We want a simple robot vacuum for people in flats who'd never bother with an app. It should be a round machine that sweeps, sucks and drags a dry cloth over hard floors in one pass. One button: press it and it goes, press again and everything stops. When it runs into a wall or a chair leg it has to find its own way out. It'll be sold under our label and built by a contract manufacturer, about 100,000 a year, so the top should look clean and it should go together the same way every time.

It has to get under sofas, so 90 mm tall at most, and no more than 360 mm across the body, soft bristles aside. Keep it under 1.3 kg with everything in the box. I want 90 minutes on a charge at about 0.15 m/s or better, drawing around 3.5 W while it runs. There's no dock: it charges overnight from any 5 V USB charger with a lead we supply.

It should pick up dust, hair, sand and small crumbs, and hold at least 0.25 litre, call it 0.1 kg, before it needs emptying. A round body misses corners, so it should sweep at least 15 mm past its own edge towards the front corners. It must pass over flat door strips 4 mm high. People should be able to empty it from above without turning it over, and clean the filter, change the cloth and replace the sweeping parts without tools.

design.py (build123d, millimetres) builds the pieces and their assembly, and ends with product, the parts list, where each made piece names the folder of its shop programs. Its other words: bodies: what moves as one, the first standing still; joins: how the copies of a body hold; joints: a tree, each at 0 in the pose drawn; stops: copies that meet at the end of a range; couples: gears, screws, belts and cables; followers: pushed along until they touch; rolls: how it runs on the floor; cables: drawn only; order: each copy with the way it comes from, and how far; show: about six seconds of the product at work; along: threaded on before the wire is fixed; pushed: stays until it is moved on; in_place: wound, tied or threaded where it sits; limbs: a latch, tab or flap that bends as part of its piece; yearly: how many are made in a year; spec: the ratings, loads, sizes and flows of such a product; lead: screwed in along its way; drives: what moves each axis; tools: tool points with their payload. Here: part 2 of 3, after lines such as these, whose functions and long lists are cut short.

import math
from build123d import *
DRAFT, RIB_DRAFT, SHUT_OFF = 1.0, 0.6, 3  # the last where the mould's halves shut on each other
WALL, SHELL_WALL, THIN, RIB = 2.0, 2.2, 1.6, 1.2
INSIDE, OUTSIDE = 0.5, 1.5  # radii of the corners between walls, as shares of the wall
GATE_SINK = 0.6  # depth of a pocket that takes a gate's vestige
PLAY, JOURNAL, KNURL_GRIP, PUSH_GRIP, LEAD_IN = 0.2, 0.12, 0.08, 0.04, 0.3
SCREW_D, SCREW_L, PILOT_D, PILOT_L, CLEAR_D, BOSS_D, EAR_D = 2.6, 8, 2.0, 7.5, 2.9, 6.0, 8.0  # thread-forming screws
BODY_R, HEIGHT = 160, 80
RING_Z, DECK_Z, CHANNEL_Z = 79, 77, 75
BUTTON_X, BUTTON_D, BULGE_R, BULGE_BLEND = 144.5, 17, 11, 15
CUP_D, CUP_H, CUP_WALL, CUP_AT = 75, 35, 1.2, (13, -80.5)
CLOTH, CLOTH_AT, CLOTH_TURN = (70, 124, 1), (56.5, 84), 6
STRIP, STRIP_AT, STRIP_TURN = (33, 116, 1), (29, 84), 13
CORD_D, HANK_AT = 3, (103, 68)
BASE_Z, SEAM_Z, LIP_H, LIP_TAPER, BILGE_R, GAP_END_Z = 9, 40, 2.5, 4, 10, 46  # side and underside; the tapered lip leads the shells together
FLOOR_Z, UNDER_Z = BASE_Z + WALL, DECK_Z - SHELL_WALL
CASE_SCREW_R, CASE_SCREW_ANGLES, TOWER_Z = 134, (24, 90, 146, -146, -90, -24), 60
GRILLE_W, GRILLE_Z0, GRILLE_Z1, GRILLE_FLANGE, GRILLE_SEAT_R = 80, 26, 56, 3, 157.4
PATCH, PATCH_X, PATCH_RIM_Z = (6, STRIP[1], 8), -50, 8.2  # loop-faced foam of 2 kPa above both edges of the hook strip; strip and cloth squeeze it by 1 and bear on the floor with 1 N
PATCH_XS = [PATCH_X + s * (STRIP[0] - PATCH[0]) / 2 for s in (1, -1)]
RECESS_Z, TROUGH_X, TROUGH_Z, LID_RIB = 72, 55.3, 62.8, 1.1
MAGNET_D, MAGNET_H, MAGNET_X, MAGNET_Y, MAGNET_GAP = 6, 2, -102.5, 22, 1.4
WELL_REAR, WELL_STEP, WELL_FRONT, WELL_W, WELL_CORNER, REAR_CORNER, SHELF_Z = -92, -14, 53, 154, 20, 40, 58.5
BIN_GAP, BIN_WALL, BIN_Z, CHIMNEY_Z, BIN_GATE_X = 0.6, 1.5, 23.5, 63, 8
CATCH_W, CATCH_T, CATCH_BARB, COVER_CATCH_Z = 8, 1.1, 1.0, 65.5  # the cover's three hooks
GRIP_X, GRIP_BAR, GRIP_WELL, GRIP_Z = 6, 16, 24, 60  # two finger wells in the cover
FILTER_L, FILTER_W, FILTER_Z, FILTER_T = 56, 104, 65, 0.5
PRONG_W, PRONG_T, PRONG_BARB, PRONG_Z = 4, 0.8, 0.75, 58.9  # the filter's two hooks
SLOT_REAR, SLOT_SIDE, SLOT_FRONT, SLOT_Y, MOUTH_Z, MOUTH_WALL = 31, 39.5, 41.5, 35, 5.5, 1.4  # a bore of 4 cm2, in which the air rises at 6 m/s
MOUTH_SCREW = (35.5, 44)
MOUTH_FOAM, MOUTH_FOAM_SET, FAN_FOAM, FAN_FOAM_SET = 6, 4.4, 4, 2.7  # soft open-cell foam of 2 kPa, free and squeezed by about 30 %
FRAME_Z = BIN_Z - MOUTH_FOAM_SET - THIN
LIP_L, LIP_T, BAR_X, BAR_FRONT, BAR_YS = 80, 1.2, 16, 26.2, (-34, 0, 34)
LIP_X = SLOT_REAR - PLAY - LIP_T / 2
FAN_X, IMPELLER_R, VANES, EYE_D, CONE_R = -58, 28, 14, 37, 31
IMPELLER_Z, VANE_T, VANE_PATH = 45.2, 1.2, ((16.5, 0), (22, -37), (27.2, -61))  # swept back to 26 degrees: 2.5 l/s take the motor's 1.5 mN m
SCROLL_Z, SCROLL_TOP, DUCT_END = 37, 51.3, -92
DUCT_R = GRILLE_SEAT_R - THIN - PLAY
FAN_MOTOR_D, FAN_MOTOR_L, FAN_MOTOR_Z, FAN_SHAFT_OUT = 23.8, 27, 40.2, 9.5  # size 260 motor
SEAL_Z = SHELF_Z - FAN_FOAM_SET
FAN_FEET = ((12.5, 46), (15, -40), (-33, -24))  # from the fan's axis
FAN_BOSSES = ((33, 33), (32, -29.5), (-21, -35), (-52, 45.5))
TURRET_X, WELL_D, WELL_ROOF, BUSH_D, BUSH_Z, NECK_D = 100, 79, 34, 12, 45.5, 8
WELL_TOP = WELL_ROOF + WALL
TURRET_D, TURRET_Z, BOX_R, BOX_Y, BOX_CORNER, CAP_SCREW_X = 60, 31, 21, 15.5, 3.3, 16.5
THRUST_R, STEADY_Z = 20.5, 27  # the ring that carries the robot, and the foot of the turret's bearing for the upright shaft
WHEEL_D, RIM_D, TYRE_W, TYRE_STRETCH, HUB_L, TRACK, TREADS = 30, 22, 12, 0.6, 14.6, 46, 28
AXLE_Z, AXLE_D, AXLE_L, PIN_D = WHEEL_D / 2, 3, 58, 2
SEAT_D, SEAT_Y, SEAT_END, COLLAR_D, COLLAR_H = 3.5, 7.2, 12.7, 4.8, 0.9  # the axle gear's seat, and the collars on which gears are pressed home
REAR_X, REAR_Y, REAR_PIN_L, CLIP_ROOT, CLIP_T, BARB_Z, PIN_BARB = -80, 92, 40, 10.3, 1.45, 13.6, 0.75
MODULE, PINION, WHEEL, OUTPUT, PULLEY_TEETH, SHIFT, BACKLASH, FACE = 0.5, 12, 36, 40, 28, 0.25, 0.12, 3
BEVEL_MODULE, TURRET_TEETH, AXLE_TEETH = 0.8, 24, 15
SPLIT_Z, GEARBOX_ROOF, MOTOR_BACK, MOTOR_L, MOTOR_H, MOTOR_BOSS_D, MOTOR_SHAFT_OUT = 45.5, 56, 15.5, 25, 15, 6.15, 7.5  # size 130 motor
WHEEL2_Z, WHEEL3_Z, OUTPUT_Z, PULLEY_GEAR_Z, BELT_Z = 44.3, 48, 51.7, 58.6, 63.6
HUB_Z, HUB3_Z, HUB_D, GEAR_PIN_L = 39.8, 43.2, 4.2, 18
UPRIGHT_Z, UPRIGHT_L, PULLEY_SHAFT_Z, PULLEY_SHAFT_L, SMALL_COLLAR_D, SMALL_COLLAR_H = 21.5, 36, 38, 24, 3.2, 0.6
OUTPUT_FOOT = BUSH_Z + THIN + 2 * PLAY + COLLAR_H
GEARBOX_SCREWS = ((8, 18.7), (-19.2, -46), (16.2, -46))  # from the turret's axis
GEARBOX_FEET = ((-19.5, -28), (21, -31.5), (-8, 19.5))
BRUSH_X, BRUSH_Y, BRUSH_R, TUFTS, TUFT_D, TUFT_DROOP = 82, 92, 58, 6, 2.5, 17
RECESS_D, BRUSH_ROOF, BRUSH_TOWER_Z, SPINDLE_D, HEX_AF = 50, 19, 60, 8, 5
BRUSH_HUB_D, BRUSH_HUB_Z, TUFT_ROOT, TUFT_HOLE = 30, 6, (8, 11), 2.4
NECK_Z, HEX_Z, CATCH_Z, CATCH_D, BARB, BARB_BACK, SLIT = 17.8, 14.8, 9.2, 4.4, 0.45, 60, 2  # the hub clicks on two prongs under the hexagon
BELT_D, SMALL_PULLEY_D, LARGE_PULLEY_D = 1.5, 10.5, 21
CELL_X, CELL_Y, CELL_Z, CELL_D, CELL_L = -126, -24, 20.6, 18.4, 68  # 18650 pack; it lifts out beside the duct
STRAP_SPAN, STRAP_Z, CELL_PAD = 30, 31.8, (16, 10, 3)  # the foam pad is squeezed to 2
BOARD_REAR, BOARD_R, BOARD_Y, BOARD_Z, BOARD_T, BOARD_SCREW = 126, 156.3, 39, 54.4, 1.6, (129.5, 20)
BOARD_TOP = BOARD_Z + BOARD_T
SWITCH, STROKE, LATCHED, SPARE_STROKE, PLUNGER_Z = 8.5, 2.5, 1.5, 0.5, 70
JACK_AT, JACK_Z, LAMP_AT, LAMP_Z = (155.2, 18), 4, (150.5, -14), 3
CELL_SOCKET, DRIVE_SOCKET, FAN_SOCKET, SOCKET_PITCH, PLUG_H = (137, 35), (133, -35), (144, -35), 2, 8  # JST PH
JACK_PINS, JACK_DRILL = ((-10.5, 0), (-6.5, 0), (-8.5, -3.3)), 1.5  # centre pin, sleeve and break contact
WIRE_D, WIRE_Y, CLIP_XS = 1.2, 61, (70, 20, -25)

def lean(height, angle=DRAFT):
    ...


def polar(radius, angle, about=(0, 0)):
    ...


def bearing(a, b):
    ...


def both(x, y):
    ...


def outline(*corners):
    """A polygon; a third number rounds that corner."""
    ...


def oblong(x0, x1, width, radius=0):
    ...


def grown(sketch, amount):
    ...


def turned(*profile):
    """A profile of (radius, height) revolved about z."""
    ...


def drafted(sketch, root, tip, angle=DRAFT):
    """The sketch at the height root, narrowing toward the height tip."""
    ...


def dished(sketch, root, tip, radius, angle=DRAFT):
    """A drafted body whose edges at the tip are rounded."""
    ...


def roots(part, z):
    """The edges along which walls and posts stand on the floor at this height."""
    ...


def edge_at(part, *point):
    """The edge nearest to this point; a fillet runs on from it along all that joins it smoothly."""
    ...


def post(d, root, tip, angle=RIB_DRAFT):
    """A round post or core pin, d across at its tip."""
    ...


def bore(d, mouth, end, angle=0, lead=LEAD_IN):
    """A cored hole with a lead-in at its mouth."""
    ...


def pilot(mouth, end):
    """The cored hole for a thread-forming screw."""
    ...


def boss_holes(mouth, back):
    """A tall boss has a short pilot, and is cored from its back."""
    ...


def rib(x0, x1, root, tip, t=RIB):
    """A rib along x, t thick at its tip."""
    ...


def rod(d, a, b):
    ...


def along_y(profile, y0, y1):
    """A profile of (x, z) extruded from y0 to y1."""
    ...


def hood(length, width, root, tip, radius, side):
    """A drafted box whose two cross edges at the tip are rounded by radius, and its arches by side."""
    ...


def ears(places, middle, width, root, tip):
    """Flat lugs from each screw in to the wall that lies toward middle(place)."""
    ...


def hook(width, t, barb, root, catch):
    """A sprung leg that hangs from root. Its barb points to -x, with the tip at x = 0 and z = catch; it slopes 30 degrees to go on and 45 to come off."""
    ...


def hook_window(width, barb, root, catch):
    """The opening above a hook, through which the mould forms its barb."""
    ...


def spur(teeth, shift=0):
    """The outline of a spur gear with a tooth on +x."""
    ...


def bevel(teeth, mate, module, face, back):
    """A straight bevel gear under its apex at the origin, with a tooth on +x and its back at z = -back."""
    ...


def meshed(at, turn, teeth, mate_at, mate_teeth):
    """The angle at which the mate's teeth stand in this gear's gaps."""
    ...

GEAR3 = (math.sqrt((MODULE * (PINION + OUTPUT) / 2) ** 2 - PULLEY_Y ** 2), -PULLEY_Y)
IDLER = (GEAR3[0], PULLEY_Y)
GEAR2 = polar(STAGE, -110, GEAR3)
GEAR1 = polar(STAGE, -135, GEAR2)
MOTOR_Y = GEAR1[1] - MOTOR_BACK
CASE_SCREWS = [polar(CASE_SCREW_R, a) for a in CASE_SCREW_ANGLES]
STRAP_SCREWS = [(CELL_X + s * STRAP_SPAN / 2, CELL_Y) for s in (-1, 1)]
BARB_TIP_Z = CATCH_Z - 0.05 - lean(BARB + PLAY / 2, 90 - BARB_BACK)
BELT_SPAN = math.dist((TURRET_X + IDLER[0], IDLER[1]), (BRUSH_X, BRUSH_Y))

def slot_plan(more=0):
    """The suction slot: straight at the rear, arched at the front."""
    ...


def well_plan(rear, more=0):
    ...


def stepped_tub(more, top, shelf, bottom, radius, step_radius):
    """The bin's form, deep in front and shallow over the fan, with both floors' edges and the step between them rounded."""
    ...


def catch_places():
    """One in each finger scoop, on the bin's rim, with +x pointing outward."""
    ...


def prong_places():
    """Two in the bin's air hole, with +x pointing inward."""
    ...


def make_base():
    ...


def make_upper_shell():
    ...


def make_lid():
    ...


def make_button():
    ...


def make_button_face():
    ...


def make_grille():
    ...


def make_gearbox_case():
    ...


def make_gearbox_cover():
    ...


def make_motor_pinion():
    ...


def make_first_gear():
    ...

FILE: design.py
def web_recess(teeth, face, inner, depth=1.3):
    """Cores a wheel out from below, between hub and rim."""
    outer = MODULE * teeth / 2 - 2.2
    return turned((inner, face), (outer, face), (outer - 0.2, face + depth), (inner + 0.2, face + depth))


def cluster(hub_z, wheel_z, top):
    with BuildPart() as gear:
        add(drafted(spur(WHEEL, -SHIFT), wheel_z, wheel_z + FACE, 0))
        add(drafted(spur(PINION, SHIFT), wheel_z + FACE, top, 0))
        add(post(HUB_D, wheel_z, hub_z))
        add(web_recess(WHEEL, wheel_z, 2.6), mode=Mode.SUBTRACT)
    return gear.part


def make_second_gear():
    top = WHEEL3_Z + FACE + 0.5
    with BuildPart() as gear:
        add(cluster(HUB_Z, WHEEL2_Z, top))
        add(bore(PIN_D + JOURNAL, HUB_Z, top, lead=0.2), mode=Mode.SUBTRACT)
    return gear.part


def make_third_gear():
    with BuildPart() as gear:
        add(cluster(HUB3_Z, WHEEL3_Z, OUTPUT_Z + FACE))
        add(bore(PIN_D - KNURL_GRIP, OUTPUT_Z + FACE, HUB3_Z, lead=0.2), mode=Mode.SUBTRACT)
    return gear.part


def make_output_gear():
    with BuildPart() as gear:
        add(drafted(spur(OUTPUT, -SHIFT), OUTPUT_Z, OUTPUT_Z + FACE, 0))
        add(post(6, OUTPUT_Z, OUTPUT_FOOT))
        add(web_recess(OUTPUT, OUTPUT_Z, 3.4), mode=Mode.SUBTRACT)
        add(bore(AXLE_D - KNURL_GRIP, OUTPUT_FOOT, OUTPUT_Z + FACE), mode=Mode.SUBTRACT)
    return gear.part


def groove(pitch_d):
    """The rim of a pulley for a round belt, from its lower to its upper edge."""
    r, b = pitch_d / 2, BELT_D / 2
    return [(r + 1, BELT_Z - 2), (r + 1, BELT_Z - 1.2), (r - b, BELT_Z - 0.55), (r - b, BELT_Z + 0.55), (r + 1, BELT_Z + 1.2), (r + 1, BELT_Z + 2)]


def pulley_gear_blank():
    with BuildPart() as gear:
        add(drafted(spur(PULLEY_TEETH), PULLEY_GEAR_Z, BELT_Z - 2, 0))
        add(turned((0, BELT_Z - 2), *groove(SMALL_PULLEY_D), (0, BELT_Z + 2)))
    return gear.part


def make_pulley_gear():
    stop = PULLEY_SHAFT_Z + PULLEY_SHAFT_L
    with BuildPart() as gear:
        add(pulley_gear_blank())
        add(bore(PIN_D - KNURL_GRIP, PULLEY_GEAR_Z, stop), mode=Mode.SUBTRACT)
        add([post(5.4, BELT_Z + 2, stop + 1, DRAFT), web_recess(PULLEY_TEETH, PULLEY_GEAR_Z, 2.2, 2.2)], mode=Mode.SUBTRACT)
    return gear.part


def make_idler_gear():
    with BuildPart() as gear:
        add(pulley_gear_blank())
        add(bore(2 * SCREW_D + PLAY, PULLEY_GEAR_Z, BELT_Z + 2, RIB_DRAFT), mode=Mode.SUBTRACT)
    return gear.part


def shaft_profile(d, length, steps=()):
    """Chamfered at both ends; steps are the (radius, height) of a collar or seat between them."""
    end = d / 10
    return [(0, 0), (d / 2 - end, 0), (d / 2, end), *steps, (d / 2, length - end), (d / 2 - end, length), (0, length)]


def collar(d, across, low, high):
    return [(d / 2, low), (across / 2, low), (across / 2, high), (d / 2, high)]


def upright_profile():
    return shaft_profile(AXLE_D, UPRIGHT_L, collar(AXLE_D, COLLAR_D, OUTPUT_FOOT - COLLAR_H - UPRIGHT_Z, OUTPUT_FOOT - UPRIGHT_Z))


def pulley_shaft_profile():
    low = OUTPUT_Z + FACE - PULLEY_SHAFT_Z
    return shaft_profile(PIN_D, PULLEY_SHAFT_L, collar(PIN_D, SMALL_COLLAR_D, low, low + SMALL_COLLAR_H))


def axle_profile():
    """The gear's seat is thicker than the wheel's knurl, over which the gear has to pass."""
    stop, end = AXLE_L / 2 + SEAT_Y, AXLE_L / 2 + SEAT_END
    return shaft_profile(AXLE_D, AXLE_L, [*collar(AXLE_D, COLLAR_D, stop - COLLAR_H, stop)[:3], (SEAT_D / 2, stop), (SEAT_D / 2, end), (AXLE_D / 2, end + 0.5)])


def make_upright_shaft():
    return turned(*upright_profile())


def make_pulley_shaft():
    return turned(*pulley_shaft_profile())


def make_axle():
    return turned(*axle_profile())


# ---- Turret and wheels
def turret_plan(more=0):
    with BuildSketch() as plan:
        with Locations(Rot(0, 0, 90)):
            Circle(BOX_R + more)
        Rectangle(4 * BOX_R, 2 * (BOX_Y + more), mode=Mode.INTERSECT)
        fillet([v for v in plan.vertices() if abs(v.Y) > 1], BOX_CORNER + more)
    return plan.sketch


def axle_seat():
    return rod(AXLE_D + PLAY, (0, -BOX_R, AXLE_Z), (0, BOX_R, AXLE_Z))


def make_turret():
    """It carries the robot on a wide greased ring, turns in the base's bush, and holds the upright shaft just above its bevel gear."""
    more, top = lean(TURRET_Z - AXLE_Z, RIB_DRAFT), TURRET_Z + WALL
    with BuildPart() as turret:
        add(turned((0, TURRET_Z), (TURRET_D / 2, TURRET_Z), (TURRET_D / 2, top), (THRUST_R + 0.1, top), (THRUST_R, WELL_ROOF), (THRUST_R - RIB, WELL_ROOF), (THRUST_R - RIB - 0.1, top),
                   (NECK_D / 2 + lean(BUSH_Z - top, RIB_DRAFT), top, INSIDE * THIN), (NECK_D / 2, BUSH_Z - 0.5), (NECK_D / 2 - LEAD_IN, BUSH_Z - PLAY), (0, BUSH_Z - PLAY)))
        add(drafted(turret_plan(more), TURRET_Z, AXLE_Z, RIB_DRAFT))
        fillet(roots(turret, TURRET_Z), INSIDE * WALL)
        add(dished(turret_plan(-WALL), AXLE_Z, TURRET_Z, INSIDE * WALL, RIB_DRAFT), mode=Mode.SUBTRACT)
        add(post(AXLE_D + 2 * THIN, TURRET_Z, STEADY_Z))
        with Locations((CAP_SCREW_X, 0), (-CAP_SCREW_X, 0)):
            add(post(BOSS_D + 0.6, TURRET_Z, AXLE_Z))
            add(boss_holes(AXLE_Z, top), mode=Mode.SUBTRACT)
        add(axle_seat(), mode=Mode.SUBTRACT)
        add([bore(AXLE_D + 0.8, BUSH_Z - PLAY, top, RIB_DRAFT), bore(AXLE_D + JOURNAL, top, STEADY_Z)], mode=Mode.SUBTRACT)
    return turret.part


def make_axle_cap():
    peg_y = BOX_Y - WALL - 1.15
    with BuildPart() as cap:
        add(drafted(turret_plan(), AXLE_Z, AXLE_Z - WALL))
        add(hood(20, 2 * BOX_Y - 0.2, AXLE_Z - WALL, AXLE_Z - 9.4, 5.5, OUTSIDE * THIN))
        add(hood(20 - 2 * THIN, 2 * (BOX_Y - WALL), AXLE_Z, AXLE_Z - 7.8, 4, INSIDE * THIN), mode=Mode.SUBTRACT)
        with GridLocations(2 * math.sqrt((BOX_R - WALL - 1.15) ** 2 - peg_y ** 2), 2 * peg_y, 2, 2):  # pegs in the turret's corners
            add(post(1.9, AXLE_Z, AXLE_Z + 1.5, DRAFT))
        with Locations((CAP_SCREW_X, 0), (-CAP_SCREW_X, 0)):
            add(post(CLEAR_D, AXLE_Z, AXLE_Z - WALL, 0), mode=Mode.SUBTRACT)
        add(axle_seat(), mode=Mode.SUBTRACT)
    return cap.part


def make_turret_gear():
    back, end = BEVEL_MODULE * AXLE_TEETH / 2 + 2, STEADY_Z - PLAY - AXLE_Z
    with BuildPart() as gear:
        add(bevel(TURRET_TEETH, AXLE_TEETH, BEVEL_MODULE, 3.6, back))
        add(post(6.5, -back, -end))
        add(post(7, 0, AXLE_Z - UPRIGHT_Z + 1, 2), mode=Mode.SUBTRACT)
        add(bore(AXLE_D - KNURL_GRIP, -end, AXLE_Z - UPRIGHT_Z), mode=Mode.SUBTRACT)  # blind: the shaft's end is the stop
    return gear.part


def make_axle_gear():
    back, end = BEVEL_MODULE * TURRET_TEETH / 2 + 0.8, SEAT_END  # the gate on the hub's end keeps clear of the turret: the wheels' hubs take the thrust
    with BuildPart() as gear:
        add(bevel(AXLE_TEETH, TURRET_TEETH, BEVEL_MODULE, 3.6, back))
        add(post(SEAT_D + 3, -back, -end))
        add([post(COLLAR_D + 0.4, 0, -SEAT_Y, 2), bore(SEAT_D - KNURL_GRIP, -SEAT_Y, -end)], mode=Mode.SUBTRACT)
    return gear.part


def wheel_hub(*hole):
    rim, half = RIM_D / 2, TYRE_W / 2 - 0.5
    side = [(0, HUB_L / 2), (3, HUB_L / 2), (3.1, 0.8, INSIDE * THIN), (rim - 1.6, 0.8, INSIDE * THIN), (rim - 1.5, half), (rim - 0.5, half), (rim - 0.05, half - 0.6), (rim, 2.8), (rim, 1), (rim + 0.65, 0.7), (rim + 0.7, 0)]
    with BuildPart() as hub:
        add(turned(*side, *[(p[0], -p[1], *p[2:]) for p in side[-2::-1]]))
        with PolarLocations(0, 5):
            add([rib(2.6, rim - 1, 0, s * (half - 1), 1) for s in (1, -1)])
        add(hole, mode=Mode.SUBTRACT)
    return hub.part


def make_drive_wheel():
    """Its bore is blind, and stops on the axle's end."""
    return wheel_hub(bore(AXLE_D - KNURL_GRIP, -HUB_L / 2, -2.5, RIB_DRAFT), post(AXLE_D - KNURL_GRIP, -2.5, (AXLE_L - TRACK) / 2, 0))


def make_rear_wheel():
    return wheel_hub(post(AXLE_D + PLAY, -2.5, 2.5, 0), *[bore(AXLE_D + PLAY, s * HUB_L / 2, s * 2.5, RIB_DRAFT) for s in (1, -1)])


def make_tyre():
    rim, r, half = (RIM_D - TYRE_STRETCH) / 2, WHEEL_D / 2, TYRE_W / 2
    side = [(rim + 0.7, 0.7), (rim, 1), (rim, half), (r - 0.8, half, 1.5), (r, 1.5)]
    with BuildPart() as tyre:
        add(turned(*side, *[(p[0], -p[1], *p[2:]) for p in side[::-1]]))
        with PolarLocations(0, TREADS, 180 / TREADS):
            add([drafted(oblong(r - 1.4, r + 1, 1.2), s * half, s * 0.8, DRAFT) for s in (1, -1)], mode=Mode.SUBTRACT)
    return tyre.part


# ---- Side brushes
def hexagon(across):
    return outline(*[polar(across / math.sqrt(3), 60 * k) for k in range(6)])


def make_brush_spindle():
    neck, rim, stem, tip = NECK_Z, LARGE_PULLEY_D / 2 - BELT_D / 2 - 1.4, (CATCH_D - PLAY) / 2, CATCH_Z - 2.2
    with BuildPart() as prongs:
        add(turned((0, HEX_Z), (stem, HEX_Z), (stem, CATCH_Z - 0.05), (CATCH_D / 2 + BARB, BARB_TIP_Z), (CATCH_D / 2 + BARB - 0.02, BARB_TIP_Z - 0.3), (stem - 0.3, tip), (0, tip)))
        add(drafted(oblong(-4, 4, 2.7), HEX_Z, tip, RIB_DRAFT), mode=Mode.INTERSECT)
        add(drafted(oblong(-SLIT / 2, SLIT / 2, 6), tip, HEX_Z, RIB_DRAFT), mode=Mode.SUBTRACT)
    with BuildPart() as spindle:
        add(turned((0, neck), (SPINDLE_D / 2 - lean(BRUSH_TOWER_Z - neck, RIB_DRAFT), neck), (SPINDLE_D / 2, BRUSH_TOWER_Z), (SPINDLE_D / 2 + 1.4, BRUSH_TOWER_Z),
                   (SPINDLE_D / 2 + 1.5, BELT_Z - 2), *groove(LARGE_PULLEY_D), (rim, BELT_Z + 2), (rim, BELT_Z - 0.6), (SPINDLE_D / 2, BELT_Z - 0.6), (SPINDLE_D / 2, BELT_Z + 2), (0, BELT_Z + 2)))
        with PolarLocations(0, 4):
            add(rib(3, rim + 0.5, BELT_Z - 0.6, BELT_Z + 1.8))
        add([drafted(hexagon(HEX_AF), neck, HEX_Z, RIB_DRAFT), prongs.part])
        add(post(3.9, BELT_Z + 2, neck + 3, RIB_DRAFT), mode=Mode.SUBTRACT)
        add(post(1.5, HEX_Z, neck + 3), mode=Mode.SUBTRACT)
    return spindle.part


def tuft_places():
    return [Rot(0, 0, 360 * k / TUFTS) * Pos(TUFT_ROOT[0], 0, TUFT_ROOT[1]) * Rot(0, 90 + TUFT_DROOP, 0) for k in range(TUFTS)]


def brush_hub_blank():
    r, top, floor = BRUSH_HUB_D / 2, BRUSH_ROOF - 4, BRUSH_HUB_Z + 2.2
    with BuildPart() as hub:
        add(turned((0, BRUSH_HUB_Z + 0.6), (r - 6, BRUSH_HUB_Z + 0.6), (r - 4.5, BRUSH_HUB_Z), (r - 0.3, BRUSH_HUB_Z, 1.5), (r, top), (r - THIN, top), (r - THIN - 0.2, floor), (0, floor)))
        add(post(HEX_AF + 3.8, floor, NECK_Z))
        with PolarLocations(0, TUFTS):
            add(rib(4, r - 1, floor, top - 1.2, 4.2))
        add(drafted(hexagon(HEX_AF + 0.25), NECK_Z, HEX_Z - PLAY), mode=Mode.SUBTRACT)
        add([bore(CATCH_D, HEX_Z - PLAY, CATCH_Z, RIB_DRAFT), post(CATCH_D + 1.4, BRUSH_HUB_Z, CATCH_Z, DRAFT)], mode=Mode.SUBTRACT)
    return hub.part


def make_brush_hub():
    with BuildPart() as hub:
        add(brush_hub_blank())
        with Locations(*tuft_places()):
            add(turned((0, -0.72), (TUFT_HOLE / 2, 0), (TUFT_HOLE / 2, 9), (0, 9)), mode=Mode.SUBTRACT)
    return hub.part


# ---- Fan, about its axis
def scroll_plan(more=0, end=DUCT_R - THIN / 2):
    """The volute and its duct, more beyond the inside of the wall; the duct ends on an arc about the robot's centre."""
    plan = outline((DUCT_END - 12, 31), (-45, 41, 40), (38, 41, 38), (38, -35, 35), (-32, -35, 32), (-32, 9, 26), (-23.5, 23.5, 2.5), (-55, 18, 20), (DUCT_END - 12, -31))
    with BuildSketch() as scroll:
        add(grown(plan, more) if more else plan)
        with Locations((-FAN_X, 0)):
            Circle(end, mode=Mode.INTERSECT)
    return scroll.sketch


def baffle_plan():
    """A wall across the duct's end that shuts the back of the grille, so that all the air leaves through its slots."""
    with BuildSketch() as baffle:
        with Locations((-FAN_X, 0)):
            Circle(DUCT_R)
            Circle(DUCT_R - THIN, mode=Mode.SUBTRACT)
        add(oblong(-BODY_R, 0, GRILLE_W - 2 * PLAY), mode=Mode.INTERSECT)
    return baffle.sketch


def fan_middle(place):
    return (place[0], 0) if place[0] < -45 else (2, 2)

def make_fan_housing():
    floor = SCROLL_Z + THIN
    with BuildPart() as volute:
        add(drafted(scroll_plan(end=DUCT_R + 2), SCROLL_TOP, floor, RIB_DRAFT))
        fillet(volute.edges().group_by(Axis.Z)[0].sort_by(Axis.X)[1:], INSIDE * THIN)
    with BuildPart() as housing:
        add(drafted(scroll_plan(THIN + 0.1), SCROLL_Z, SCROLL_TOP, RIB_DRAFT))
        add([drafted(baffle_plan(), SCROLL_Z, z, RIB_DRAFT) for z in (SCROLL_TOP, GRILLE_Z0)])
        add(ears(FAN_FEET, fan_middle, EAR_D, SCROLL_Z, SCROLL_Z + WALL))
        add(ears(FAN_BOSSES, fan_middle, 3, SCROLL_Z, SCROLL_TOP - 0.5))
        with Locations(*FAN_BOSSES):
            add(post(BOSS_D, SCROLL_Z, SCROLL_TOP))
            add(pilot(SCROLL_TOP, floor), mode=Mode.SUBTRACT)
        with Locations(*FAN_FEET):
            add(post(CLEAR_D, SCROLL_Z, SCROLL_Z + WALL, 0), mode=Mode.SUBTRACT)
        add(volute.part, mode=Mode.SUBTRACT)
        add(post(FAN_MOTOR_D + 3.4, floor, FAN_MOTOR_Z + THIN, 5))  # socket for the motor
        add(post(FAN_MOTOR_D + 3.4, SCROLL_Z, SCROLL_Z - 6))
        fillet([*roots(housing, floor), edge_at(housing, 0, FAN_MOTOR_D / 2 + THIN, SCROLL_Z), edge_at(housing, THIN - DUCT_R - FAN_X, 0, SCROLL_Z)], INSIDE * THIN)
        add(bore(FAN_MOTOR_D + 0.1, SCROLL_Z - 6, FAN_MOTOR_Z, RIB_DRAFT), mode=Mode.SUBTRACT)
        fillet(edge_at(housing, 0, FAN_MOTOR_D / 2, FAN_MOTOR_Z), INSIDE * THIN)
        add(post(MOTOR_BOSS_D + PLAY, FAN_MOTOR_Z, FAN_MOTOR_Z + THIN, 0), mode=Mode.SUBTRACT)
    return housing.part


def make_fan_cover():
    top, eye = SCROLL_TOP + THIN, EYE_D / 2
    with BuildSketch() as lip:
        add(scroll_plan(-0.15))
        add(scroll_plan(-1.15), mode=Mode.SUBTRACT)
        with Locations((DUCT_END, 0)):
            Rectangle(16, 120, mode=Mode.SUBTRACT)
    with BuildSketch() as spoke:
        SlotArc(Edge.make_three_point_arc((3, 0), polar(11, 18), polar(eye + 1, 45)), 1.3)
    with BuildSketch() as swirl:
        Circle(5)
        with PolarLocations(0, 9):
            add(spoke.sketch)
    with BuildPart() as cover:
        add(drafted(scroll_plan(THIN), SCROLL_TOP, top))
        add(drafted(baffle_plan(), SCROLL_TOP, GRILLE_Z1 - 0.5, RIB_DRAFT))
        add(ears(FAN_BOSSES, fan_middle, EAR_D, SCROLL_TOP, top))
        add(drafted(lip.sketch, SCROLL_TOP, SCROLL_TOP - 1.2, 0))
        add(turned((0, top), (CONE_R, top), (eye + 6, SEAL_Z), (0, SEAL_Z)))
        add(turned((0, SCROLL_TOP), (CONE_R - 0.3, SCROLL_TOP), (eye + 5.7, SEAL_Z - THIN), (eye, SEAL_Z - THIN), (eye, SEAL_Z), (0, SEAL_Z)), mode=Mode.SUBTRACT)
        add(drafted(swirl.sketch, SEAL_Z - THIN, SEAL_Z, 0))
        with Locations(*FAN_BOSSES):
            add(post(CLEAR_D, SCROLL_TOP, top, 0), mode=Mode.SUBTRACT)
    return cover.part


def make_impeller():
    plate, stop = IMPELLER_Z + THIN, FAN_MOTOR_Z + FAN_SHAFT_OUT
    foot = FAN_MOTOR_Z + THIN + 1
    with BuildSketch() as vane:  # curved back from a fan that turns anticlockwise
        SlotArc(Edge.make_three_point_arc(*[polar(*p) for p in VANE_PATH]), VANE_T)
    with BuildPart() as impeller:
        add(turned((0, foot), (2.6, foot), (2.8, IMPELLER_Z), (IMPELLER_R, IMPELLER_Z), (IMPELLER_R, plate), (2.8, plate), (2.5, stop + RIB), (0, stop + RIB)))
        with PolarLocations(0, VANES):
            add(drafted(vane.sketch, plate, SEAL_Z - THIN - 1.1, 0.8))
        add(turned((EYE_D / 2 + 5.3, SEAL_Z - THIN - 0.8), (CONE_R, SCROLL_TOP - 1.1), (CONE_R, SEAL_Z)), mode=Mode.SUBTRACT)
        add(bore(PIN_D - PUSH_GRIP, foot, stop), mode=Mode.SUBTRACT)  # blind: the shaft's end is the stop
    return impeller.part


# ---- Mouth, bin and filter
def make_mouth():
    with BuildPart() as mouth:
        add(drafted(slot_plan(4), FRAME_Z, FRAME_Z + THIN))
        add(drafted(slot_plan(), FRAME_Z, MOUTH_Z))
        fillet(roots(mouth, FRAME_Z), INSIDE * MOUTH_WALL)
        add(ears(both(*MOUTH_SCREW), lambda place: (place[0], 0), EAR_D, FRAME_Z, FRAME_Z + THIN))
        with Locations(*both(*MOUTH_SCREW)):
            add(post(CLEAR_D, FRAME_Z, FRAME_Z + THIN, 0), mode=Mode.SUBTRACT)
        add(drafted(slot_plan(-MOUTH_WALL), FRAME_Z + THIN, MOUTH_Z), mode=Mode.SUBTRACT)
    return mouth.part


def lip_section():
    front, rear, top = LIP_X + LIP_T / 2, LIP_X - LIP_T / 2, FLOOR_Z + LIP_T
    return [(rear + 0.3, 0), (front - 0.2, 0), (front, top), (BAR_X + 4, top), (BAR_X + 4, FLOOR_Z), (rear, FLOOR_Z)]


def make_scraper_lip():
    with BuildPart() as lip:
        extrude(Plane.XZ * outline(*lip_section()), LIP_L / 2, both=True)
    return lip.part


def make_clamp_bar():
    with BuildPart() as bar:
        add(drafted(oblong(BAR_X - 6, BAR_FRONT, LIP_L + 4, 2), FRAME_Z, FRAME_Z + THIN))
        with Locations(Rot(0, 0, 90)):
            with Locations((0, 1.4 - BAR_FRONT)):
                add(rib(-LIP_L / 2, LIP_L / 2, FRAME_Z, FLOOR_Z + LIP_T - 0.2, THIN))
            with Locations((0, 4.9 - BAR_X)):
                add(rib(-LIP_L / 2, LIP_L / 2, FRAME_Z, FLOOR_Z))
        fillet([edge_at(bar, x, 0, FRAME_Z) for x in (BAR_X - BOSS_D / 2, BAR_FRONT - 3)], INSIDE * THIN)
        with Locations(*[(BAR_X, y) for y in BAR_YS]):
            add(post(CLEAR_D, FRAME_Z, FRAME_Z + THIN, 0), mode=Mode.SUBTRACT)
    return bar.part


def filter_plan(more=0):
    return oblong(FAN_X - FILTER_L / 2 - more, FAN_X + FILTER_L / 2 + more, FILTER_W + 2 * more, 8 + more)


def make_bin():
    inside, outside = INSIDE * BIN_WALL, OUTSIDE * BIN_WALL
    with BuildPart() as tub:
        add(stepped_tub(-BIN_GAP, RECESS_Z, SHELF_Z, BIN_Z, outside, inside))
        add(stepped_tub(-BIN_GAP - BIN_WALL, RECESS_Z, SHELF_Z + BIN_WALL, BIN_Z + BIN_WALL, inside, outside), mode=Mode.SUBTRACT)
        add(drafted(slot_plan(0.1), BIN_Z + BIN_WALL, CHIMNEY_Z, RIB_DRAFT))  # the chimney keeps the dust from falling back
        add(drafted(slot_plan(-MOUTH_WALL), BIN_Z, CHIMNEY_Z, RIB_DRAFT), mode=Mode.SUBTRACT)
        add(drafted(filter_plan(), SHELF_Z + BIN_WALL, FILTER_Z, RIB_DRAFT))
        add(drafted(filter_plan(-BIN_WALL), FILTER_Z, SHELF_Z + BIN_WALL), mode=Mode.SUBTRACT)
        with Locations((FAN_X, 0)):
            add(bore(EYE_D, SHELF_Z, SHELF_Z + BIN_WALL, lead=0.9), mode=Mode.SUBTRACT)  # the filter's hooks catch in its bevel
            with PolarLocations(0, 2, 90):  # ribs under the cloth
                add(rib(EYE_D / 2 + 3, FILTER_W / 2 - 1, SHELF_Z + BIN_WALL, FILTER_Z))
        with Locations(*catch_places()):  # lugs for the cover's hooks
            tip = CATCH_BARB - PLAY
            add(along_y([(-0.6, RECESS_Z), (tip, RECESS_Z), (tip - 0.06, COVER_CATCH_Z + tip), (-0.6, COVER_CATCH_Z - 0.54)], -CATCH_W / 2, CATCH_W / 2))
    return tub.part


def make_bin_cover():
    top, far = RECESS_Z + BIN_WALL, GRIP_WELL / 2
    with BuildPart() as cover:
        add(drafted(well_plan(WELL_REAR, -BIN_GAP), RECESS_Z, top))
        add(drafted(well_plan(WELL_REAR, -BIN_GAP - BIN_WALL - PLAY), RECESS_Z, RECESS_Z - 3))
        add(drafted(well_plan(WELL_REAR, -BIN_GAP - BIN_WALL - PLAY - RIB), RECESS_Z - 3, RECESS_Z), mode=Mode.SUBTRACT)
        with Locations(*catch_places()):  # thumb tabs, each with a hook under it
            add(drafted(oblong(-4, 5.5, CATCH_W + 7, 3), RECESS_Z, top))
            add(hook_window(CATCH_W, CATCH_BARB, RECESS_Z, COVER_CATCH_Z), mode=Mode.SUBTRACT)
            add(hook(CATCH_W, CATCH_T, CATCH_BARB, RECESS_Z, COVER_CATCH_Z))
        with Locations(*both(GRIP_X, GRIP_BAR / 2 + far - BIN_WALL)):  # finger and thumb pinch the bar between two wells
            add(drafted(oblong(-far, far, GRIP_WELL, 6), RECESS_Z, GRIP_Z))
            add(drafted(oblong(BIN_WALL - far, far - BIN_WALL, GRIP_WELL - 2 * BIN_WALL, 6 - BIN_WALL), top, GRIP_Z + BIN_WALL), mode=Mode.SUBTRACT)
    return cover.part


def make_filter_frame():
    """It sits on the bin's rim with the cloth on top, and two hooks hold it there."""
    top, pane = FILTER_Z + BIN_WALL, (FILTER_W - 3) / 4
    with BuildPart() as frame:
        add(drafted(filter_plan(THIN), FILTER_Z, top))
        add(drafted(filter_plan(THIN), FILTER_Z, FILTER_Z - 3))
        add(drafted(filter_plan(PLAY + 0.05), FILTER_Z - 3, FILTER_Z), mode=Mode.SUBTRACT)
        with BuildSketch(Plane.XY.offset(FILTER_Z)):
            with Locations((FAN_X, 0)):
                with GridLocations(0, pane, 1, 4):
                    RectangleRounded(FILTER_L - 6, pane - 3, 5)
            with Locations(*prong_places()):
                add(oblong(-8, 5, PRONG_W + 5, 2), mode=Mode.SUBTRACT)
        extrude(amount=BIN_WALL, mode=Mode.SUBTRACT)
        with Locations(*prong_places()):
            add(hook_window(PRONG_W, PRONG_BARB, FILTER_Z, PRONG_Z), mode=Mode.SUBTRACT)
            add(hook(PRONG_W, PRONG_T, PRONG_BARB, FILTER_Z, PRONG_Z))
        with Locations(*[(FAN_X + s * (FILTER_L / 2 + 0.8), 0) for s in (1, -1)]):  # grips
            add(Rot(0, 0, 90) * rib(-8, 8, top, RECESS_Z - 0.5))
    return frame.part


def make_cell_strap():
    with BuildPart() as strap:
        add(drafted(oblong(-STRAP_SPAN / 2 - 4.5, STRAP_SPAN / 2 + 4.5, 10, 4), STRAP_Z + WALL, STRAP_Z))
        with GridLocations(STRAP_SPAN, 0, 2, 1):
            add(post(CLEAR_D, STRAP_Z, STRAP_Z + WALL, 0), mode=Mode.SUBTRACT)
    return strap.part


# ---- Die-cut pieces and the board, each standing on z = 0
def cut_out(sketch, thickness, *holes):
    with BuildPart() as piece:
        extrude(sketch, thickness)
        for hole in holes:
            extrude(hole, thickness, mode=Mode.SUBTRACT)
    return piece.part


def sheet_of(width, length, thickness):
    return cut_out(oblong(-width / 2, width / 2, length, 0.5), thickness)


def make_filter_cloth():
    return cut_out(filter_plan(-0.2), FILTER_T)


def make_mouth_seal():
    return cut_out(slot_plan(3.8), MOUTH_FOAM, slot_plan(-1.1))


def make_fan_seal():
    with BuildPart() as seal:
        with BuildSketch():
            Circle(EYE_D / 2 + 5.5)
            Circle(EYE_D / 2 + 1, mode=Mode.SUBTRACT)
        extrude(amount=FAN_FOAM)
    return seal.part


def make_cell_pad():
    return sheet_of(*CELL_PAD)


def make_mop_patch():
    return sheet_of(*PATCH)


def make_mop_cloth():
    return sheet_of(*CLOTH)


def make_hook_strip():
    return sheet_of(*STRIP)


def make_board():
    with BuildPart() as board:
        with BuildSketch():
            with Locations(Rot(0, 0, 90)):
                Circle(BOARD_R)
            add(oblong(BOARD_REAR, BODY_R, 2 * BOARD_Y), mode=Mode.INTERSECT)
            with Locations(*both(*BOARD_SCREW)):
                Circle(CLEAR_D / 2, mode=Mode.SUBTRACT)
            with Locations(*[(JACK_AT[0] + x, JACK_AT[1] + y) for x, y in JACK_PINS]):
                Circle(JACK_DRILL / 2, mode=Mode.SUBTRACT)
        extrude(amount=BOARD_T)
    return board.part


def make_cup():
    r, foot = CUP_D / 2, CUP_D / 2 - lean(CUP_H, RIB_DRAFT)
    with BuildPart() as cup:
        add(turned((0, 0), (foot, 0, 1.8), (r, CUP_H), (r - CUP_WALL, CUP_H), (foot - CUP_WALL, CUP_WALL, 0.6), (0, CUP_WALL)))
        add(post(6, CUP_WALL, CUP_WALL + 0.4, 30))  # the pad opposite the gate
        add(post(4, 0, GATE_SINK, 30), mode=Mode.SUBTRACT)  # the gate's pocket
    return cup.part


# ---- Bought parts
def make_screw(head_d=4.9):
    r = SCREW_D / 2
    with BuildPart() as screw:
        washer = [(head_d / 2, 0), (head_d / 2, 0.6), (2.45, 0.6)] if head_d > 5 else [(2.45, 0)]
        add(turned((0, -SCREW_L), (0.25, -SCREW_L), (r, 2.08 - SCREW_L), (r, 0), *washer, (2.45, 1.25), (1.65, 2.16), (0, 2.16)))
        with PolarLocations(0, 2, 0, 180):
            add(drafted(oblong(-1.3, 1.3, 0.6), 2.16, 1, 5), mode=Mode.SUBTRACT)
    return screw.part


def make_dowel(d, length):
    return turned(*shaft_profile(d, length))


def make_magnet():
    r = MAGNET_D / 2
    return turned((0, 0), (r - 0.15, 0), (r, 0.2), (r, MAGNET_H - 0.2), (r - 0.15, MAGNET_H), (0, MAGNET_H))


def make_drive_motor():
    """Size 130 can with its terminals and suppressor; the shaft points to +z."""
    with BuildPart() as motor:
        with BuildSketch():
            Circle(10)
            Rectangle(20, MOTOR_H, mode=Mode.INTERSECT)
        extrude(amount=-MOTOR_L)
        fillet(motor.edges().filter_by(Plane.XY), 0.5)
        add([post(MOTOR_BOSS_D, 0, 1.6, 0), post(10, -MOTOR_L, -MOTOR_L - 2, 0)])
        with Locations((7.5, 0, -MOTOR_L - 2.5), (-7.5, 0, -MOTOR_L - 2.5)):
            Box(0.5, 2, 5)
        add([rod(0.5, (-7.5, 0, -MOTOR_L - 4.2), (7.5, 0, -MOTOR_L - 4.2)), post(5, -MOTOR_L - 3.3, -MOTOR_L - 5.1, 0)])
        add(post(PIN_D + 0.06, 1.6, 1 - MOTOR_L, 0), mode=Mode.SUBTRACT)
    return motor.part


def make_fan_motor():
    """Size 260 can; the terminal block on its end cap points to -y."""
    with BuildPart() as motor:
        add([turned((0, 0), (FAN_MOTOR_D / 2, 0, 1), (FAN_MOTOR_D / 2, -FAN_MOTOR_L), (0, -FAN_MOTOR_L)), post(MOTOR_BOSS_D, 0, 1.6, 0), post(10, -FAN_MOTOR_L, -FAN_MOTOR_L - 2, 0)])
        with Locations((0, -FAN_MOTOR_D / 2, 2.5 - FAN_MOTOR_L)):
            Box(8, 3, 5)
            with Locations((2.5, -3), (-2.5, -3)):
                Box(0.5, 4, 2)
        add(post(PIN_D + 0.06, 1.6, 1 - FAN_MOTOR_L, 0), mode=Mode.SUBTRACT)
    return motor.part


def make_motor_shaft(length, out):
    return turned((0, 1.1 - length), (PIN_D / 2, 1.1 - length), (PIN_D / 2, out - 0.2), (PIN_D / 2 - 0.2, out), (0, out))


def make_belt():
    """A round belt as it lies stretched, from the small pulley at the origin to the large one on +x."""
    a, b = SMALL_PULLEY_D / 2, LARGE_PULLEY_D / 2
    turn, far = 90 + math.degrees(math.asin((b - a) / BELT_SPAN)), (BELT_SPAN, 0)
    with BuildPart() as belt:
        with BuildLine() as path:
            Line(polar(a, -turn), polar(b, -turn, far))
            ThreePointArc(polar(b, -turn, far), polar(b, 0, far), polar(b, turn, far))
            Line(polar(b, turn, far), polar(a, turn))
            ThreePointArc(polar(a, turn), (-a, 0), polar(a, -turn))
        with BuildSketch(Plane(path.line @ 0, z_dir=path.line % 0)):
            Circle(BELT_D / 2)
        sweep()
    return belt.part


def make_tuft():
    """A bundle of filaments, fanned out and bent as the floor bends it: free, its tip hangs 5.5 lower. Its root stands on z = 0."""
    root, tip = TUFT_ROOT, (BRUSH_R, TUFT_D / 2)
    length, lift = polar(math.dist(root, tip), bearing(root, tip) + TUFT_DROOP)
    with BuildPart() as tuft:
        add(post(TUFT_D, 0, 9, 0))
        spots = [(0, 0), *[polar(0.5, 19 + 60 * k) for k in range(6)], *[polar(0.98, 8 + 30 * k) for k in range(12)]]
        add([rod(0.42, (x, y, 8.8), (0.98 * x - lift, 5 * y, length)) for x, y in spots])
    return tuft.part


def make_cell():
    r = CELL_D / 2
    return turned((0, 0), (r, 0, 0.8), (r, CELL_L, 0.8), (0, CELL_L))


def make_switch():
    with BuildPart() as switch:
        add(drafted(oblong(-SWITCH / 2, SWITCH / 2, SWITCH), 0, SWITCH, 0))
        add(drafted(oblong(-1.55, 1.55, 2.6), SWITCH, SWITCH - 2.5 - STROKE, 0), mode=Mode.SUBTRACT)
    return switch.part


def make_switch_plunger():
    return drafted(oblong(-1.5, 1.5, 2.5), SWITCH - 2.5, PLUNGER_Z - BOARD_TOP, 0)


def make_jack():
    """Takes a 3.5 x 1.35 barrel plug; its mouth is at x = 0."""
    with BuildPart() as jack:
        add(drafted(oblong(-11.5, 0, 5.4), 0, 7, 0))
        add(rod(3.8, (0, 0, JACK_Z), (-9.5, 0, JACK_Z)), mode=Mode.SUBTRACT)
        add(rod(1.3, (-1, 0, JACK_Z), (-10, 0, JACK_Z)))
    return jack.part


def make_lamp():
    with BuildPart() as lamp:
        add(Pos(0, 0, LAMP_Z) * Rot(0, 90, 0) * turned((0, 0), (1.9, 0), (1.9, 1), (1.5, 1), (1.5, 5.2, 1.4), (0, 5.2)))
        with Locations(*both(0, 1.27)):
            add([drafted(oblong(-1.5, -1, 0.5), 0, LAMP_Z + 0.25, 0), drafted(oblong(-1.5, 0.2, 0.5), LAMP_Z - 0.25, LAMP_Z + 0.25, 0)])
    return lamp.part


def make_socket(ways):
    half = SOCKET_PITCH * (ways - 1) / 2 + 1.95
    with BuildPart() as socket:
        add(drafted(oblong(-half, half, 4.5), 0, 6, 0))
        add([drafted(oblong(0.5 - half, half - 0.5, 3.5), 6, 1.5, 0), Pos(0, 2) * drafted(oblong(-0.6, 0.6, 1), 6, 2, 0)], mode=Mode.SUBTRACT)
    return socket.part


def make_plug(ways):
    half = SOCKET_PITCH * (ways - 1) / 2 + 1.95
    with BuildPart() as plug:
        add([drafted(oblong(0.5 - half, half - 0.5, 3.5 + PUSH_GRIP), 6, 1.5, 0), drafted(oblong(-half, half, 4.5), 6, PLUG_H, 0), Pos(0, 1.95) * drafted(oblong(-0.5, 0.5, 0.6), 6, 2.5, 0)])
    return plug.part


def make_lead():
    """The charging lead as it is tied, about its tie: USB-A plug, three turns of cord, barrel plug."""
    low = RING_Z - DECK_Z + CORD_D / 2
    mid, top = low + 3.3, low + 6.6
    turns = [(7.5, -11, 4), (2.2, 0, low), (7, 13, low), (15.5, 28, low), (13.5, 41, low), (4, 45.5, low), (-7, 39, low + 0.6), (-11, 26, low + 1), (-7, 12, low + 0.6), (-2, 0, low),
             (-5.5, -12, low), (-9.5, -27, low), (-8.5, -40, low), (-3, -44, low), (2.5, -39, low + 1), (2, -24, mid + 0.5), (2.5, -11, mid + 0.6),
             (2.2, 0, mid), (6, 13, mid), (13, 27, mid), (11.5, 38, mid), (3.5, 42, mid), (-5.5, 36, mid + 0.8), (-8.5, 25, mid + 1.1), (-5.5, 12, mid + 0.6), (-2, 0, mid),
             (-1.5, -13, mid), (-1.5, -26, mid + 2.5), (4, -40, top), (12.5, -44, top), (20, -37, top), (18, -25, top), (9, -11, top + 0.3),
             (2.2, 0, top), (3.5, 12, top), (9, 25, top), (8.5, 35, top), (2.5, 38.5, top), (-4, 33, top + 1), (-6.5, 24, top + 1.2), (-4, 11, top + 0.7), (-2, 0, top), (-4.6, -10, top + 0.8)]
    corners = [Vector(p) for p in turns]
    radii = [0.48 * min((b - a).length, (c - b).length) / math.tan(math.radians((b - a).get_angle(c - b) / 2)) for a, b, c in zip(corners, corners[1:], corners[2:])]
    with BuildPart() as lead:
        with BuildLine() as path:
            FilletPolyline(*corners, radius=radii)
        with BuildSketch(Plane(corners[0], z_dir=corners[1] - corners[0])):
            Circle(CORD_D / 2)
        sweep()
        with Locations(Pos(7.2, -10) * Rot(0, 0, -79)):  # USB-A plug, shell 12 x 4.5
            add([drafted(oblong(9, 26, 15, 2), 0, 8, 0), rod(6, (0, 0, 4), (10, 0, 4)), drafted(oblong(25, 38, 12), 1.75, 6.25, 0)])
            add(drafted(oblong(29, 38, 11.4), 2.05, 4, 0), mode=Mode.SUBTRACT)
            with Locations(*both(32, 3)):
                add(drafted(oblong(-1, 1, 2.5), 6.25, 5.9, 0), mode=Mode.SUBTRACT)
        with Locations(Pos(-4.5, -9, top + 0.8) * Rot(0, 0, -92) * Rot(0, 90, 0)):  # barrel plug 3.5 x 1.35
            add(turned((0, 0), (2.4, 0), (2.9, 9), (3.7, 9), (3.7, 27, 1), (1.75, 27), (1.75, 37.5), (0.68, 37.5), (0.68, 30), (0, 30)))
        with Locations((0, 0, mid)):  # twist tie
            add(Rot(90, 0, 0) * drafted(oblong(-4.8, 4.8, 11.6, 2.5), -1.5, 1.5, 0))
            add([rod(1.5, (3, 0, 4.5), (9, -2, 4.5)), rod(4.5, (-7, 0.5, 1), (-7, 0.5, 6)), rod(1.5, (-3, 0, 4.5), (-7, 0.5, 4.5))])
    return lead.part


# ---- Assembly
TURRET, FAN = Pos(TURRET_X, 0), Pos(FAN_X, 0)
ALONG_Y, FLIP = Rot(-90, 0, 0), Rot(180, 0, 0)
TURN1 = -90  # a tooth of each large bevel gear points at its mate
TURN2 = meshed(GEAR1, TURN1, PINION, GEAR2, WHEEL)
TURN3 = meshed(GEAR2, TURN2, PINION, GEAR3, WHEEL)
TURN_OUTPUT = meshed(GEAR3, TURN3, PINION, (0, 0), OUTPUT)
TURN_IDLER = meshed(GEAR3, TURN3, PULLEY_TEETH, IDLER, PULLEY_TEETH)
MOTOR = TURRET * Pos(GEAR1[0], MOTOR_Y, SPLIT_Z) * ALONG_Y
BRUSHES = [Pos(*p) for p in both(BRUSH_X, BRUSH_Y)]
DRIVE_WHEELS = [Pos(TURRET_X, s * TRACK / 2, AXLE_Z) * Rot(-90 * s, 0, 0) for s in (1, -1)]
REAR_WHEELS = [Pos(*p, AXLE_Z) * ALONG_Y for p in both(REAR_X, REAR_Y)]
BELTS = [Pos(TURRET_X + g[0], g[1], BELT_Z) * Rot(0, 0, bearing((TURRET_X + g[0], g[1]), b)) for g, b in zip((IDLER, GEAR3), both(BRUSH_X, BRUSH_Y))]
CLOTH_TILT = 1.15
ON_CLOTH = Pos(0, CLOTH_AT[1], DECK_Z + lean(CLOTH[1] / 2 + 2, CLOTH_TILT)) * Rot(CLOTH_TILT, 0, 0) * Pos(0, -CLOTH_AT[1])

if __name__ == "__main__":
    screw, tyre, tuft, belt, magnet = make_screw(), make_tyre(), make_tuft(), make_belt(), make_magnet()
    spindle, brush_hub, drive_wheel, rear_wheel, patch = make_brush_spindle(), make_brush_hub(), make_drive_wheel(), make_rear_wheel(), make_mop_patch()
    gear_pin, wheel_pin = make_dowel(PIN_D, GEAR_PIN_L), make_dowel(AXLE_D, REAR_PIN_L)
    socket, plug = make_socket(2), make_plug(2)
    assembly = Compound(children=[
        Pos() * make_base(),  # Base-1
        Pos() * make_upper_shell(),  # Upper shell-1
        Pos() * make_lid(),  # Lid-1
        *[Pos(*p, z) * magnet for z in (RECESS_Z + MAGNET_GAP / 2, RECESS_Z - MAGNET_GAP / 2 - MAGNET_H) for p in both(MAGNET_X, MAGNET_Y)],  # Magnet
        Pos(BUTTON_X, 0) * make_button(),  # Button-1
        Pos(BUTTON_X, 0, HEIGHT - 0.5) * make_button_face(),  # Button face-1
        Pos() * make_grille(),  # Outlet grille-1
        TURRET * make_gearbox_case(),  # Gearbox case-1
        TURRET * make_gearbox_cover(),  # Gearbox cover-1
        MOTOR * make_drive_motor(),  # Drive motor-1
        MOTOR * make_motor_shaft(MOTOR_L, MOTOR_SHAFT_OUT),  # Drive motor shaft-1
        MOTOR * Pos(0, 0, MOTOR_BACK) * Rot(0, 0, 90 + 180 / PINION) * make_motor_pinion(),  # Motor pinion-1
        *[TURRET * Pos(*p, WELL_TOP + THIN - 0.6) * gear_pin for p in (GEAR1, GEAR2)],  # Gear pin
        TURRET * Pos(*GEAR1) * Rot(0, 0, TURN1) * make_first_gear(),  # First gear-1
        TURRET * Pos(*GEAR2) * Rot(0, 0, TURN2) * make_second_gear(),  # Second gear-1
        TURRET * Pos(*GEAR3) * Rot(0, 0, TURN3) * make_third_gear(),  # Third gear-1
        TURRET * Pos(*GEAR3, PULLEY_SHAFT_Z) * make_pulley_shaft(),  # Pulley shaft-1
        TURRET * Pos(*GEAR3) * Rot(0, 0, TURN3) * make_pulley_gear(),  # Pulley gear-1
        TURRET * Pos(*IDLER) * Rot(0, 0, TURN_IDLER) * make_idler_gear(),  # Idler gear-1
        TURRET * Pos(*IDLER, BELT_Z + 2.2) * make_screw(7),  # Idler screw-1
        TURRET * Rot(0, 0, TURN_OUTPUT) * make_output_gear(),  # Output gear-1
        TURRET * Pos(0, 0, UPRIGHT_Z) * make_upright_shaft(),  # Upright shaft-1
        TURRET * Pos(0, 0, AXLE_Z) * FLIP * make_turret_gear(),  # Turret gear-1
        TURRET * make_turret(),  # Turret-1
        TURRET * make_axle_cap(),  # Axle cap-1
        TURRET * Pos(0, -AXLE_L / 2, AXLE_Z) * ALONG_Y * make_axle(),  # Axle-1
        TURRET * Pos(0, 0, AXLE_Z) * Rot(90, 0, 0) * Rot(0, 0, 90 + 180 / AXLE_TEETH) * make_axle_gear(),  # Axle gear-1
        *[place * drive_wheel for place in DRIVE_WHEELS],  # Drive wheel
        *[place * rear_wheel for place in REAR_WHEELS],  # Rear wheel
        *[place * tyre for place in DRIVE_WHEELS + REAR_WHEELS],  # Tyre
        *[place * Pos(0, 0, -REAR_PIN_L / 2) * wheel_pin for place in REAR_WHEELS],  # Wheel pin
        *[place * spindle for place in BRUSHES],  # Brush spindle
        *[place * brush_hub for place in BRUSHES],  # Brush hub
        *[place * root * tuft for place in BRUSHES for root in tuft_places()],  # Tuft
        *[place * belt for place in BELTS],  # Belt
        FAN * Pos(0, 0, FAN_MOTOR_Z) * make_fan_motor(),  # Fan motor-1
        FAN * Pos(0, 0, FAN_MOTOR_Z) * make_motor_shaft(FAN_MOTOR_L, FAN_SHAFT_OUT),  # Fan motor shaft-1
        FAN * make_fan_housing(),  # Fan housing-1
        FAN * make_impeller(),  # Impeller-1
        FAN * make_fan_cover(),  # Fan cover-1
        FAN * Pos(0, 0, SEAL_Z) * make_fan_seal(),  # Fan seal-1
        Pos() * make_mouth(),  # Mouth-1
        Pos(0, 0, FRAME_Z + THIN) * make_mouth_seal(),  # Mouth seal-1
        Pos() * make_scraper_lip(),  # Scraper lip-1
        Pos() * make_clamp_bar(),  # Clamp bar-1
        Pos() * make_bin(),  # Bin-1
        Pos() * make_bin_cover(),  # Bin cover-1
        Pos() * make_filter_frame(),  # Filter frame-1
        Pos(0, 0, FILTER_Z + BIN_WALL) * make_filter_cloth(),  # Filter cloth-1
        Pos(CELL_X, CELL_Y - CELL_L / 2, CELL_Z) * ALONG_Y * make_cell(),  # Cell-1
        Pos(CELL_X, CELL_Y) * make_cell_strap(),  # Cell strap-1
        Pos(CELL_X, CELL_Y, STRAP_Z - CELL_PAD[2]) * make_cell_pad(),  # Cell pad-1
        Pos(0, 0, BOARD_Z) * make_board(),  # Board-1
        Pos(BUTTON_X, 0, BOARD_TOP) * make_switch(),  # Switch-1
        Pos(BUTTON_X, 0, BOARD_TOP) * make_switch_plunger(),  # Switch plunger-1
        Pos(*JACK_AT, BOARD_TOP) * make_jack(),  # Charging jack-1
        Pos(*LAMP_AT, BOARD_TOP) * make_lamp(),  # Lamp-1
        Pos(*CELL_SOCKET, BOARD_TOP) * make_socket(3),  # Cell socket-1
        Pos(*CELL_SOCKET, BOARD_TOP) * make_plug(3),  # Cell plug-1
        *[Pos(*p, BOARD_TOP) * socket for p in (DRIVE_SOCKET, FAN_SOCKET)],  # Motor socket
        *[Pos(*p, BOARD_TOP) * plug for p in (DRIVE_SOCKET, FAN_SOCKET)],  # Motor plug
        *[Pos(x, 0, BASE_Z - PATCH[2]) * patch for x in PATCH_XS],  # Mop patch
        *[Pos(*p, TOWER_Z - WALL) * FLIP * screw for p in CASE_SCREWS],  # Case screw
        *[TURRET * Pos(*p, SPLIT_Z + WALL) * screw for p in GEARBOX_SCREWS],  # Gearbox screw
        *[TURRET * Pos(*p, SPLIT_Z) * screw for p in GEARBOX_FEET],  # Drive screw
        *[TURRET * Pos(x, 0, AXLE_Z - WALL) * FLIP * screw for x in (CAP_SCREW_X, -CAP_SCREW_X)],  # Axle cap screw
        *[Pos(BAR_X, y, FRAME_Z + THIN) * screw for y in BAR_YS],  # Bar screw
        *[Pos(*p, FRAME_Z + THIN) * screw for p in both(*MOUTH_SCREW)],  # Mouth screw
        *[FAN * Pos(*p, SCROLL_Z + WALL) * screw for p in FAN_FEET],  # Fan foot screw
        *[FAN * Pos(*p, SCROLL_TOP + THIN) * screw for p in FAN_BOSSES],  # Fan cover screw
        *[Pos(*p, STRAP_Z + WALL) * screw for p in STRAP_SCREWS],  # Strap screw
        *[Pos(*p, BOARD_TOP) * screw for p in both(*BOARD_SCREW)],  # Board screw
        Pos(*CUP_AT, DECK_Z) * make_cup(),  # Cup-1
        ON_CLOTH * Pos(*CLOTH_AT) * Rot(0, 0, CLOTH_TURN) * make_mop_cloth(),  # Mop cloth-1
        ON_CLOTH * Pos(*STRIP_AT, CLOTH[2]) * Rot(0, 0, STRIP_TURN) * make_hook_strip(),  # Hook strip-1
        Pos(*HANK_AT, DECK_Z) * make_lead(),  # Charging lead-1
    ])


# ---- Product
def made(name, material, finish, **more):
    return {name: {"folder": name.lower().replace(" ", "_"), "material": material, "finish": finish, **more}}


def bought(name, what, finish=None, material=None, grams=None, **more):
    known = {"finish": finish, "material": material, "grams": grams}
    return {name: {"bought": what, **{k: v for k, v in known.items() if v}, **more}}


def copies(name, first, last=None):
    return [f"{name}-{k}" for k in (range(first, last + 1) if last else range(1, first + 1))]


def hinge(name, at, axis, on="frame", **more):
    return {"name": name, "type": "hinge", "on": on, "moves": name, "at": list(at), "axis": list(axis), **more}


def slide(name, at, travel, on="frame", **more):
    return {"name": name, "type": "slide", "on": on, "moves": name, "at": list(at), "axis": list(UP), "range": travel, **more}


def limb(name, of, place, width, t, barb, root, catch, swing):
    """A hook that bends away from its catch."""
    corners = [(place * Pos(x, y, z)).position for x in (-0.05, barb + t + 0.2) for y in (-width / 2 - 0.05, width / 2 + 0.05) for z in (catch - 2.2, root - 0.05)]
    return {"name": name, "of": of, "box": [[round(pick(v), 2) for v in zip(*corners)] for pick in (min, max)], "at": list((place * Pos(barb + t / 2, 0, root)).position),
            "axis": [round(-v) for v in Plane(place).y_dir], "range": [0, swing]}


def put(names, way=(0, 0, 1), travel=80, **more):
    return {"put": [names] if isinstance(names, str) else names, "from": list(way), "travel": travel, **more}


def first(*names):
    return {"put": list(names)}


def wire(colour, points, start, end):
    """One core of a lead; it leaves along start, arrives along end and runs smoothly through the points between."""
    ways = [start, *[(Vector(b) - Vector(a)).normalized() + (Vector(c) - Vector(b)).normalized() for a, b, c in zip(points, points[1:], points[2:])], end]
    return {"d": WIRE_D, "finish": colour + " plastic", "through": [["frame", list(p), list(Vector(w).normalized())] for p, w in zip(points, ways)]}


def from_plug(socket, pin, side):
    """Up out of a plug and down past the board's end."""
    x, y, top = socket[0] + pin * SOCKET_PITCH, socket[1], BOARD_TOP + PLUG_H
    return [(x, y, top), (x, y + side * 0.3, top + 2.5), (x, y + side * 5.5, top + 7), (x, y + side * 11, top + 1)]

def along_floor(side, core):
    """From the board's end round the case tower and through the clips; the cores lie one on another."""
    z, out = FLOOR_Z + 1 + 1.4 * core, 1.6 * core
    return [(136 + out, side * (53 + out), 34), (128 + out, side * (63 + out), z + 5), (114, side * 65, z + 1), (96, side * WIRE_Y, z), *[(x, side * WIRE_Y, z) for x in CLIP_XS]]


UP, DOWN, LEFT, RIGHT, FORWARD = (0, 0, 1), (0, 0, -1), (0, 1, 0), (0, -1, 0), (1, 0, 0)
WHITE, BLACK, GREY, GEAR_WHITE = "#e9e9ee plastic", "black plastic", "#b9bcc6 plastic", "#f4f2ea plastic"
POM, WIRE_STEEL, SCREW = "acetal (POM)", "cold-heading steel C10C", f"TAPPING {SCREW_D}x{SCREW_L}"
DRIVE_MOTOR, FAN_MOTOR = "DC motor size 130, 3.7 V 1.2 W, knurled shaft, 100 nF suppressor", "DC motor size 260, 3.7 V 2.2 W, knurled shaft, 100 nF suppressor"
LATCH_SWITCH = "latching push switch 8.5 x 8.5 with return spring, 30 V 0.1 A"
MOTOR_RPM, MOTOR_RATED, MOTOR_STALL, MESH_YIELD = 7000, 0.001, 0.003, 0.9  # drive motor under load, N m
RATIO = (WHEEL / PINION) ** 3 * OUTPUT / PINION
GAIN = RATIO * MESH_YIELD ** 4
SWIVEL = round(360 * (1 + TRACK / WHEEL_D * AXLE_TEETH / TURRET_TEETH))  # degrees of the upright shaft for one turn of the turret at a wall, with one tyre rolling
COVER_HOOKS, FILTER_HOOKS = ("left hook", "right hook", "rear hook"), ("rear filter hook", "front filter hook")
TERMINAL_Y = MOTOR_Y - MOTOR_L - 5

product = {
    "name": "Round floor robot with swivel drive",
    "yearly": 100000,
    "pieces": {
        **made("Base", "ABS", WHITE), **made("Upper shell", "ABS", WHITE), **made("Lid", "ABS", WHITE),
        **made("Button", "ABS", GREY), **made("Button face", "aluminium 1050-H14", "aluminium"), **made("Outlet grille", "ABS", GREY),
        **made("Gearbox case", POM, BLACK), **made("Gearbox cover", POM, BLACK),
        **made("Motor pinion", POM, GEAR_WHITE), **made("First gear", "PA6", GEAR_WHITE), **made("Second gear", POM, GEAR_WHITE),
        **made("Third gear", "PA6", GEAR_WHITE), **made("Output gear", POM, GEAR_WHITE),
        **made("Pulley gear", POM, GEAR_WHITE), **made("Idler gear", "PA6", GEAR_WHITE),
        **made("Turret gear", POM, GEAR_WHITE), **made("Axle gear", "PA6", GEAR_WHITE),
        **made("Upright shaft", WIRE_STEEL, "nickel steel"), **made("Pulley shaft", WIRE_STEEL, "nickel steel"), **made("Axle", WIRE_STEEL, "nickel steel"),
        **made("Turret", POM, BLACK), **made("Axle cap", "ABS", BLACK),
        **made("Drive wheel", POM, BLACK), **made("Rear wheel", POM, BLACK), **made("Tyre", "TPE", "black rubber"),
        **made("Brush spindle", POM, BLACK), **made("Brush hub", "PP", BLACK),
        **made("Fan housing", "ABS", BLACK), **made("Fan cover", "ABS", BLACK), **made("Impeller", "PP", "#dcdfe2 plastic"),
        **made("Mouth", "ABS", GREY), **made("Scraper lip", "TPE", "#c9c8c0 rubber"), **made("Clamp bar", "ABS", BLACK),
        **made("Bin", "PP", GREY), **made("Bin cover", "PP", GREY), **made("Filter frame", "ABS", GREY), **made("Filter cloth", "fabric", "white fabric"),
        **made("Mouth seal", "foam", "black foam"), **made("Fan seal", "foam", "black foam"), **made("Mop patch", "foam", "white foam"),
        **made("Cell strap", "ABS", BLACK), **made("Cell pad", "foam", "black foam"), **made("Board", "FR4", "#d9c36a plastic"),
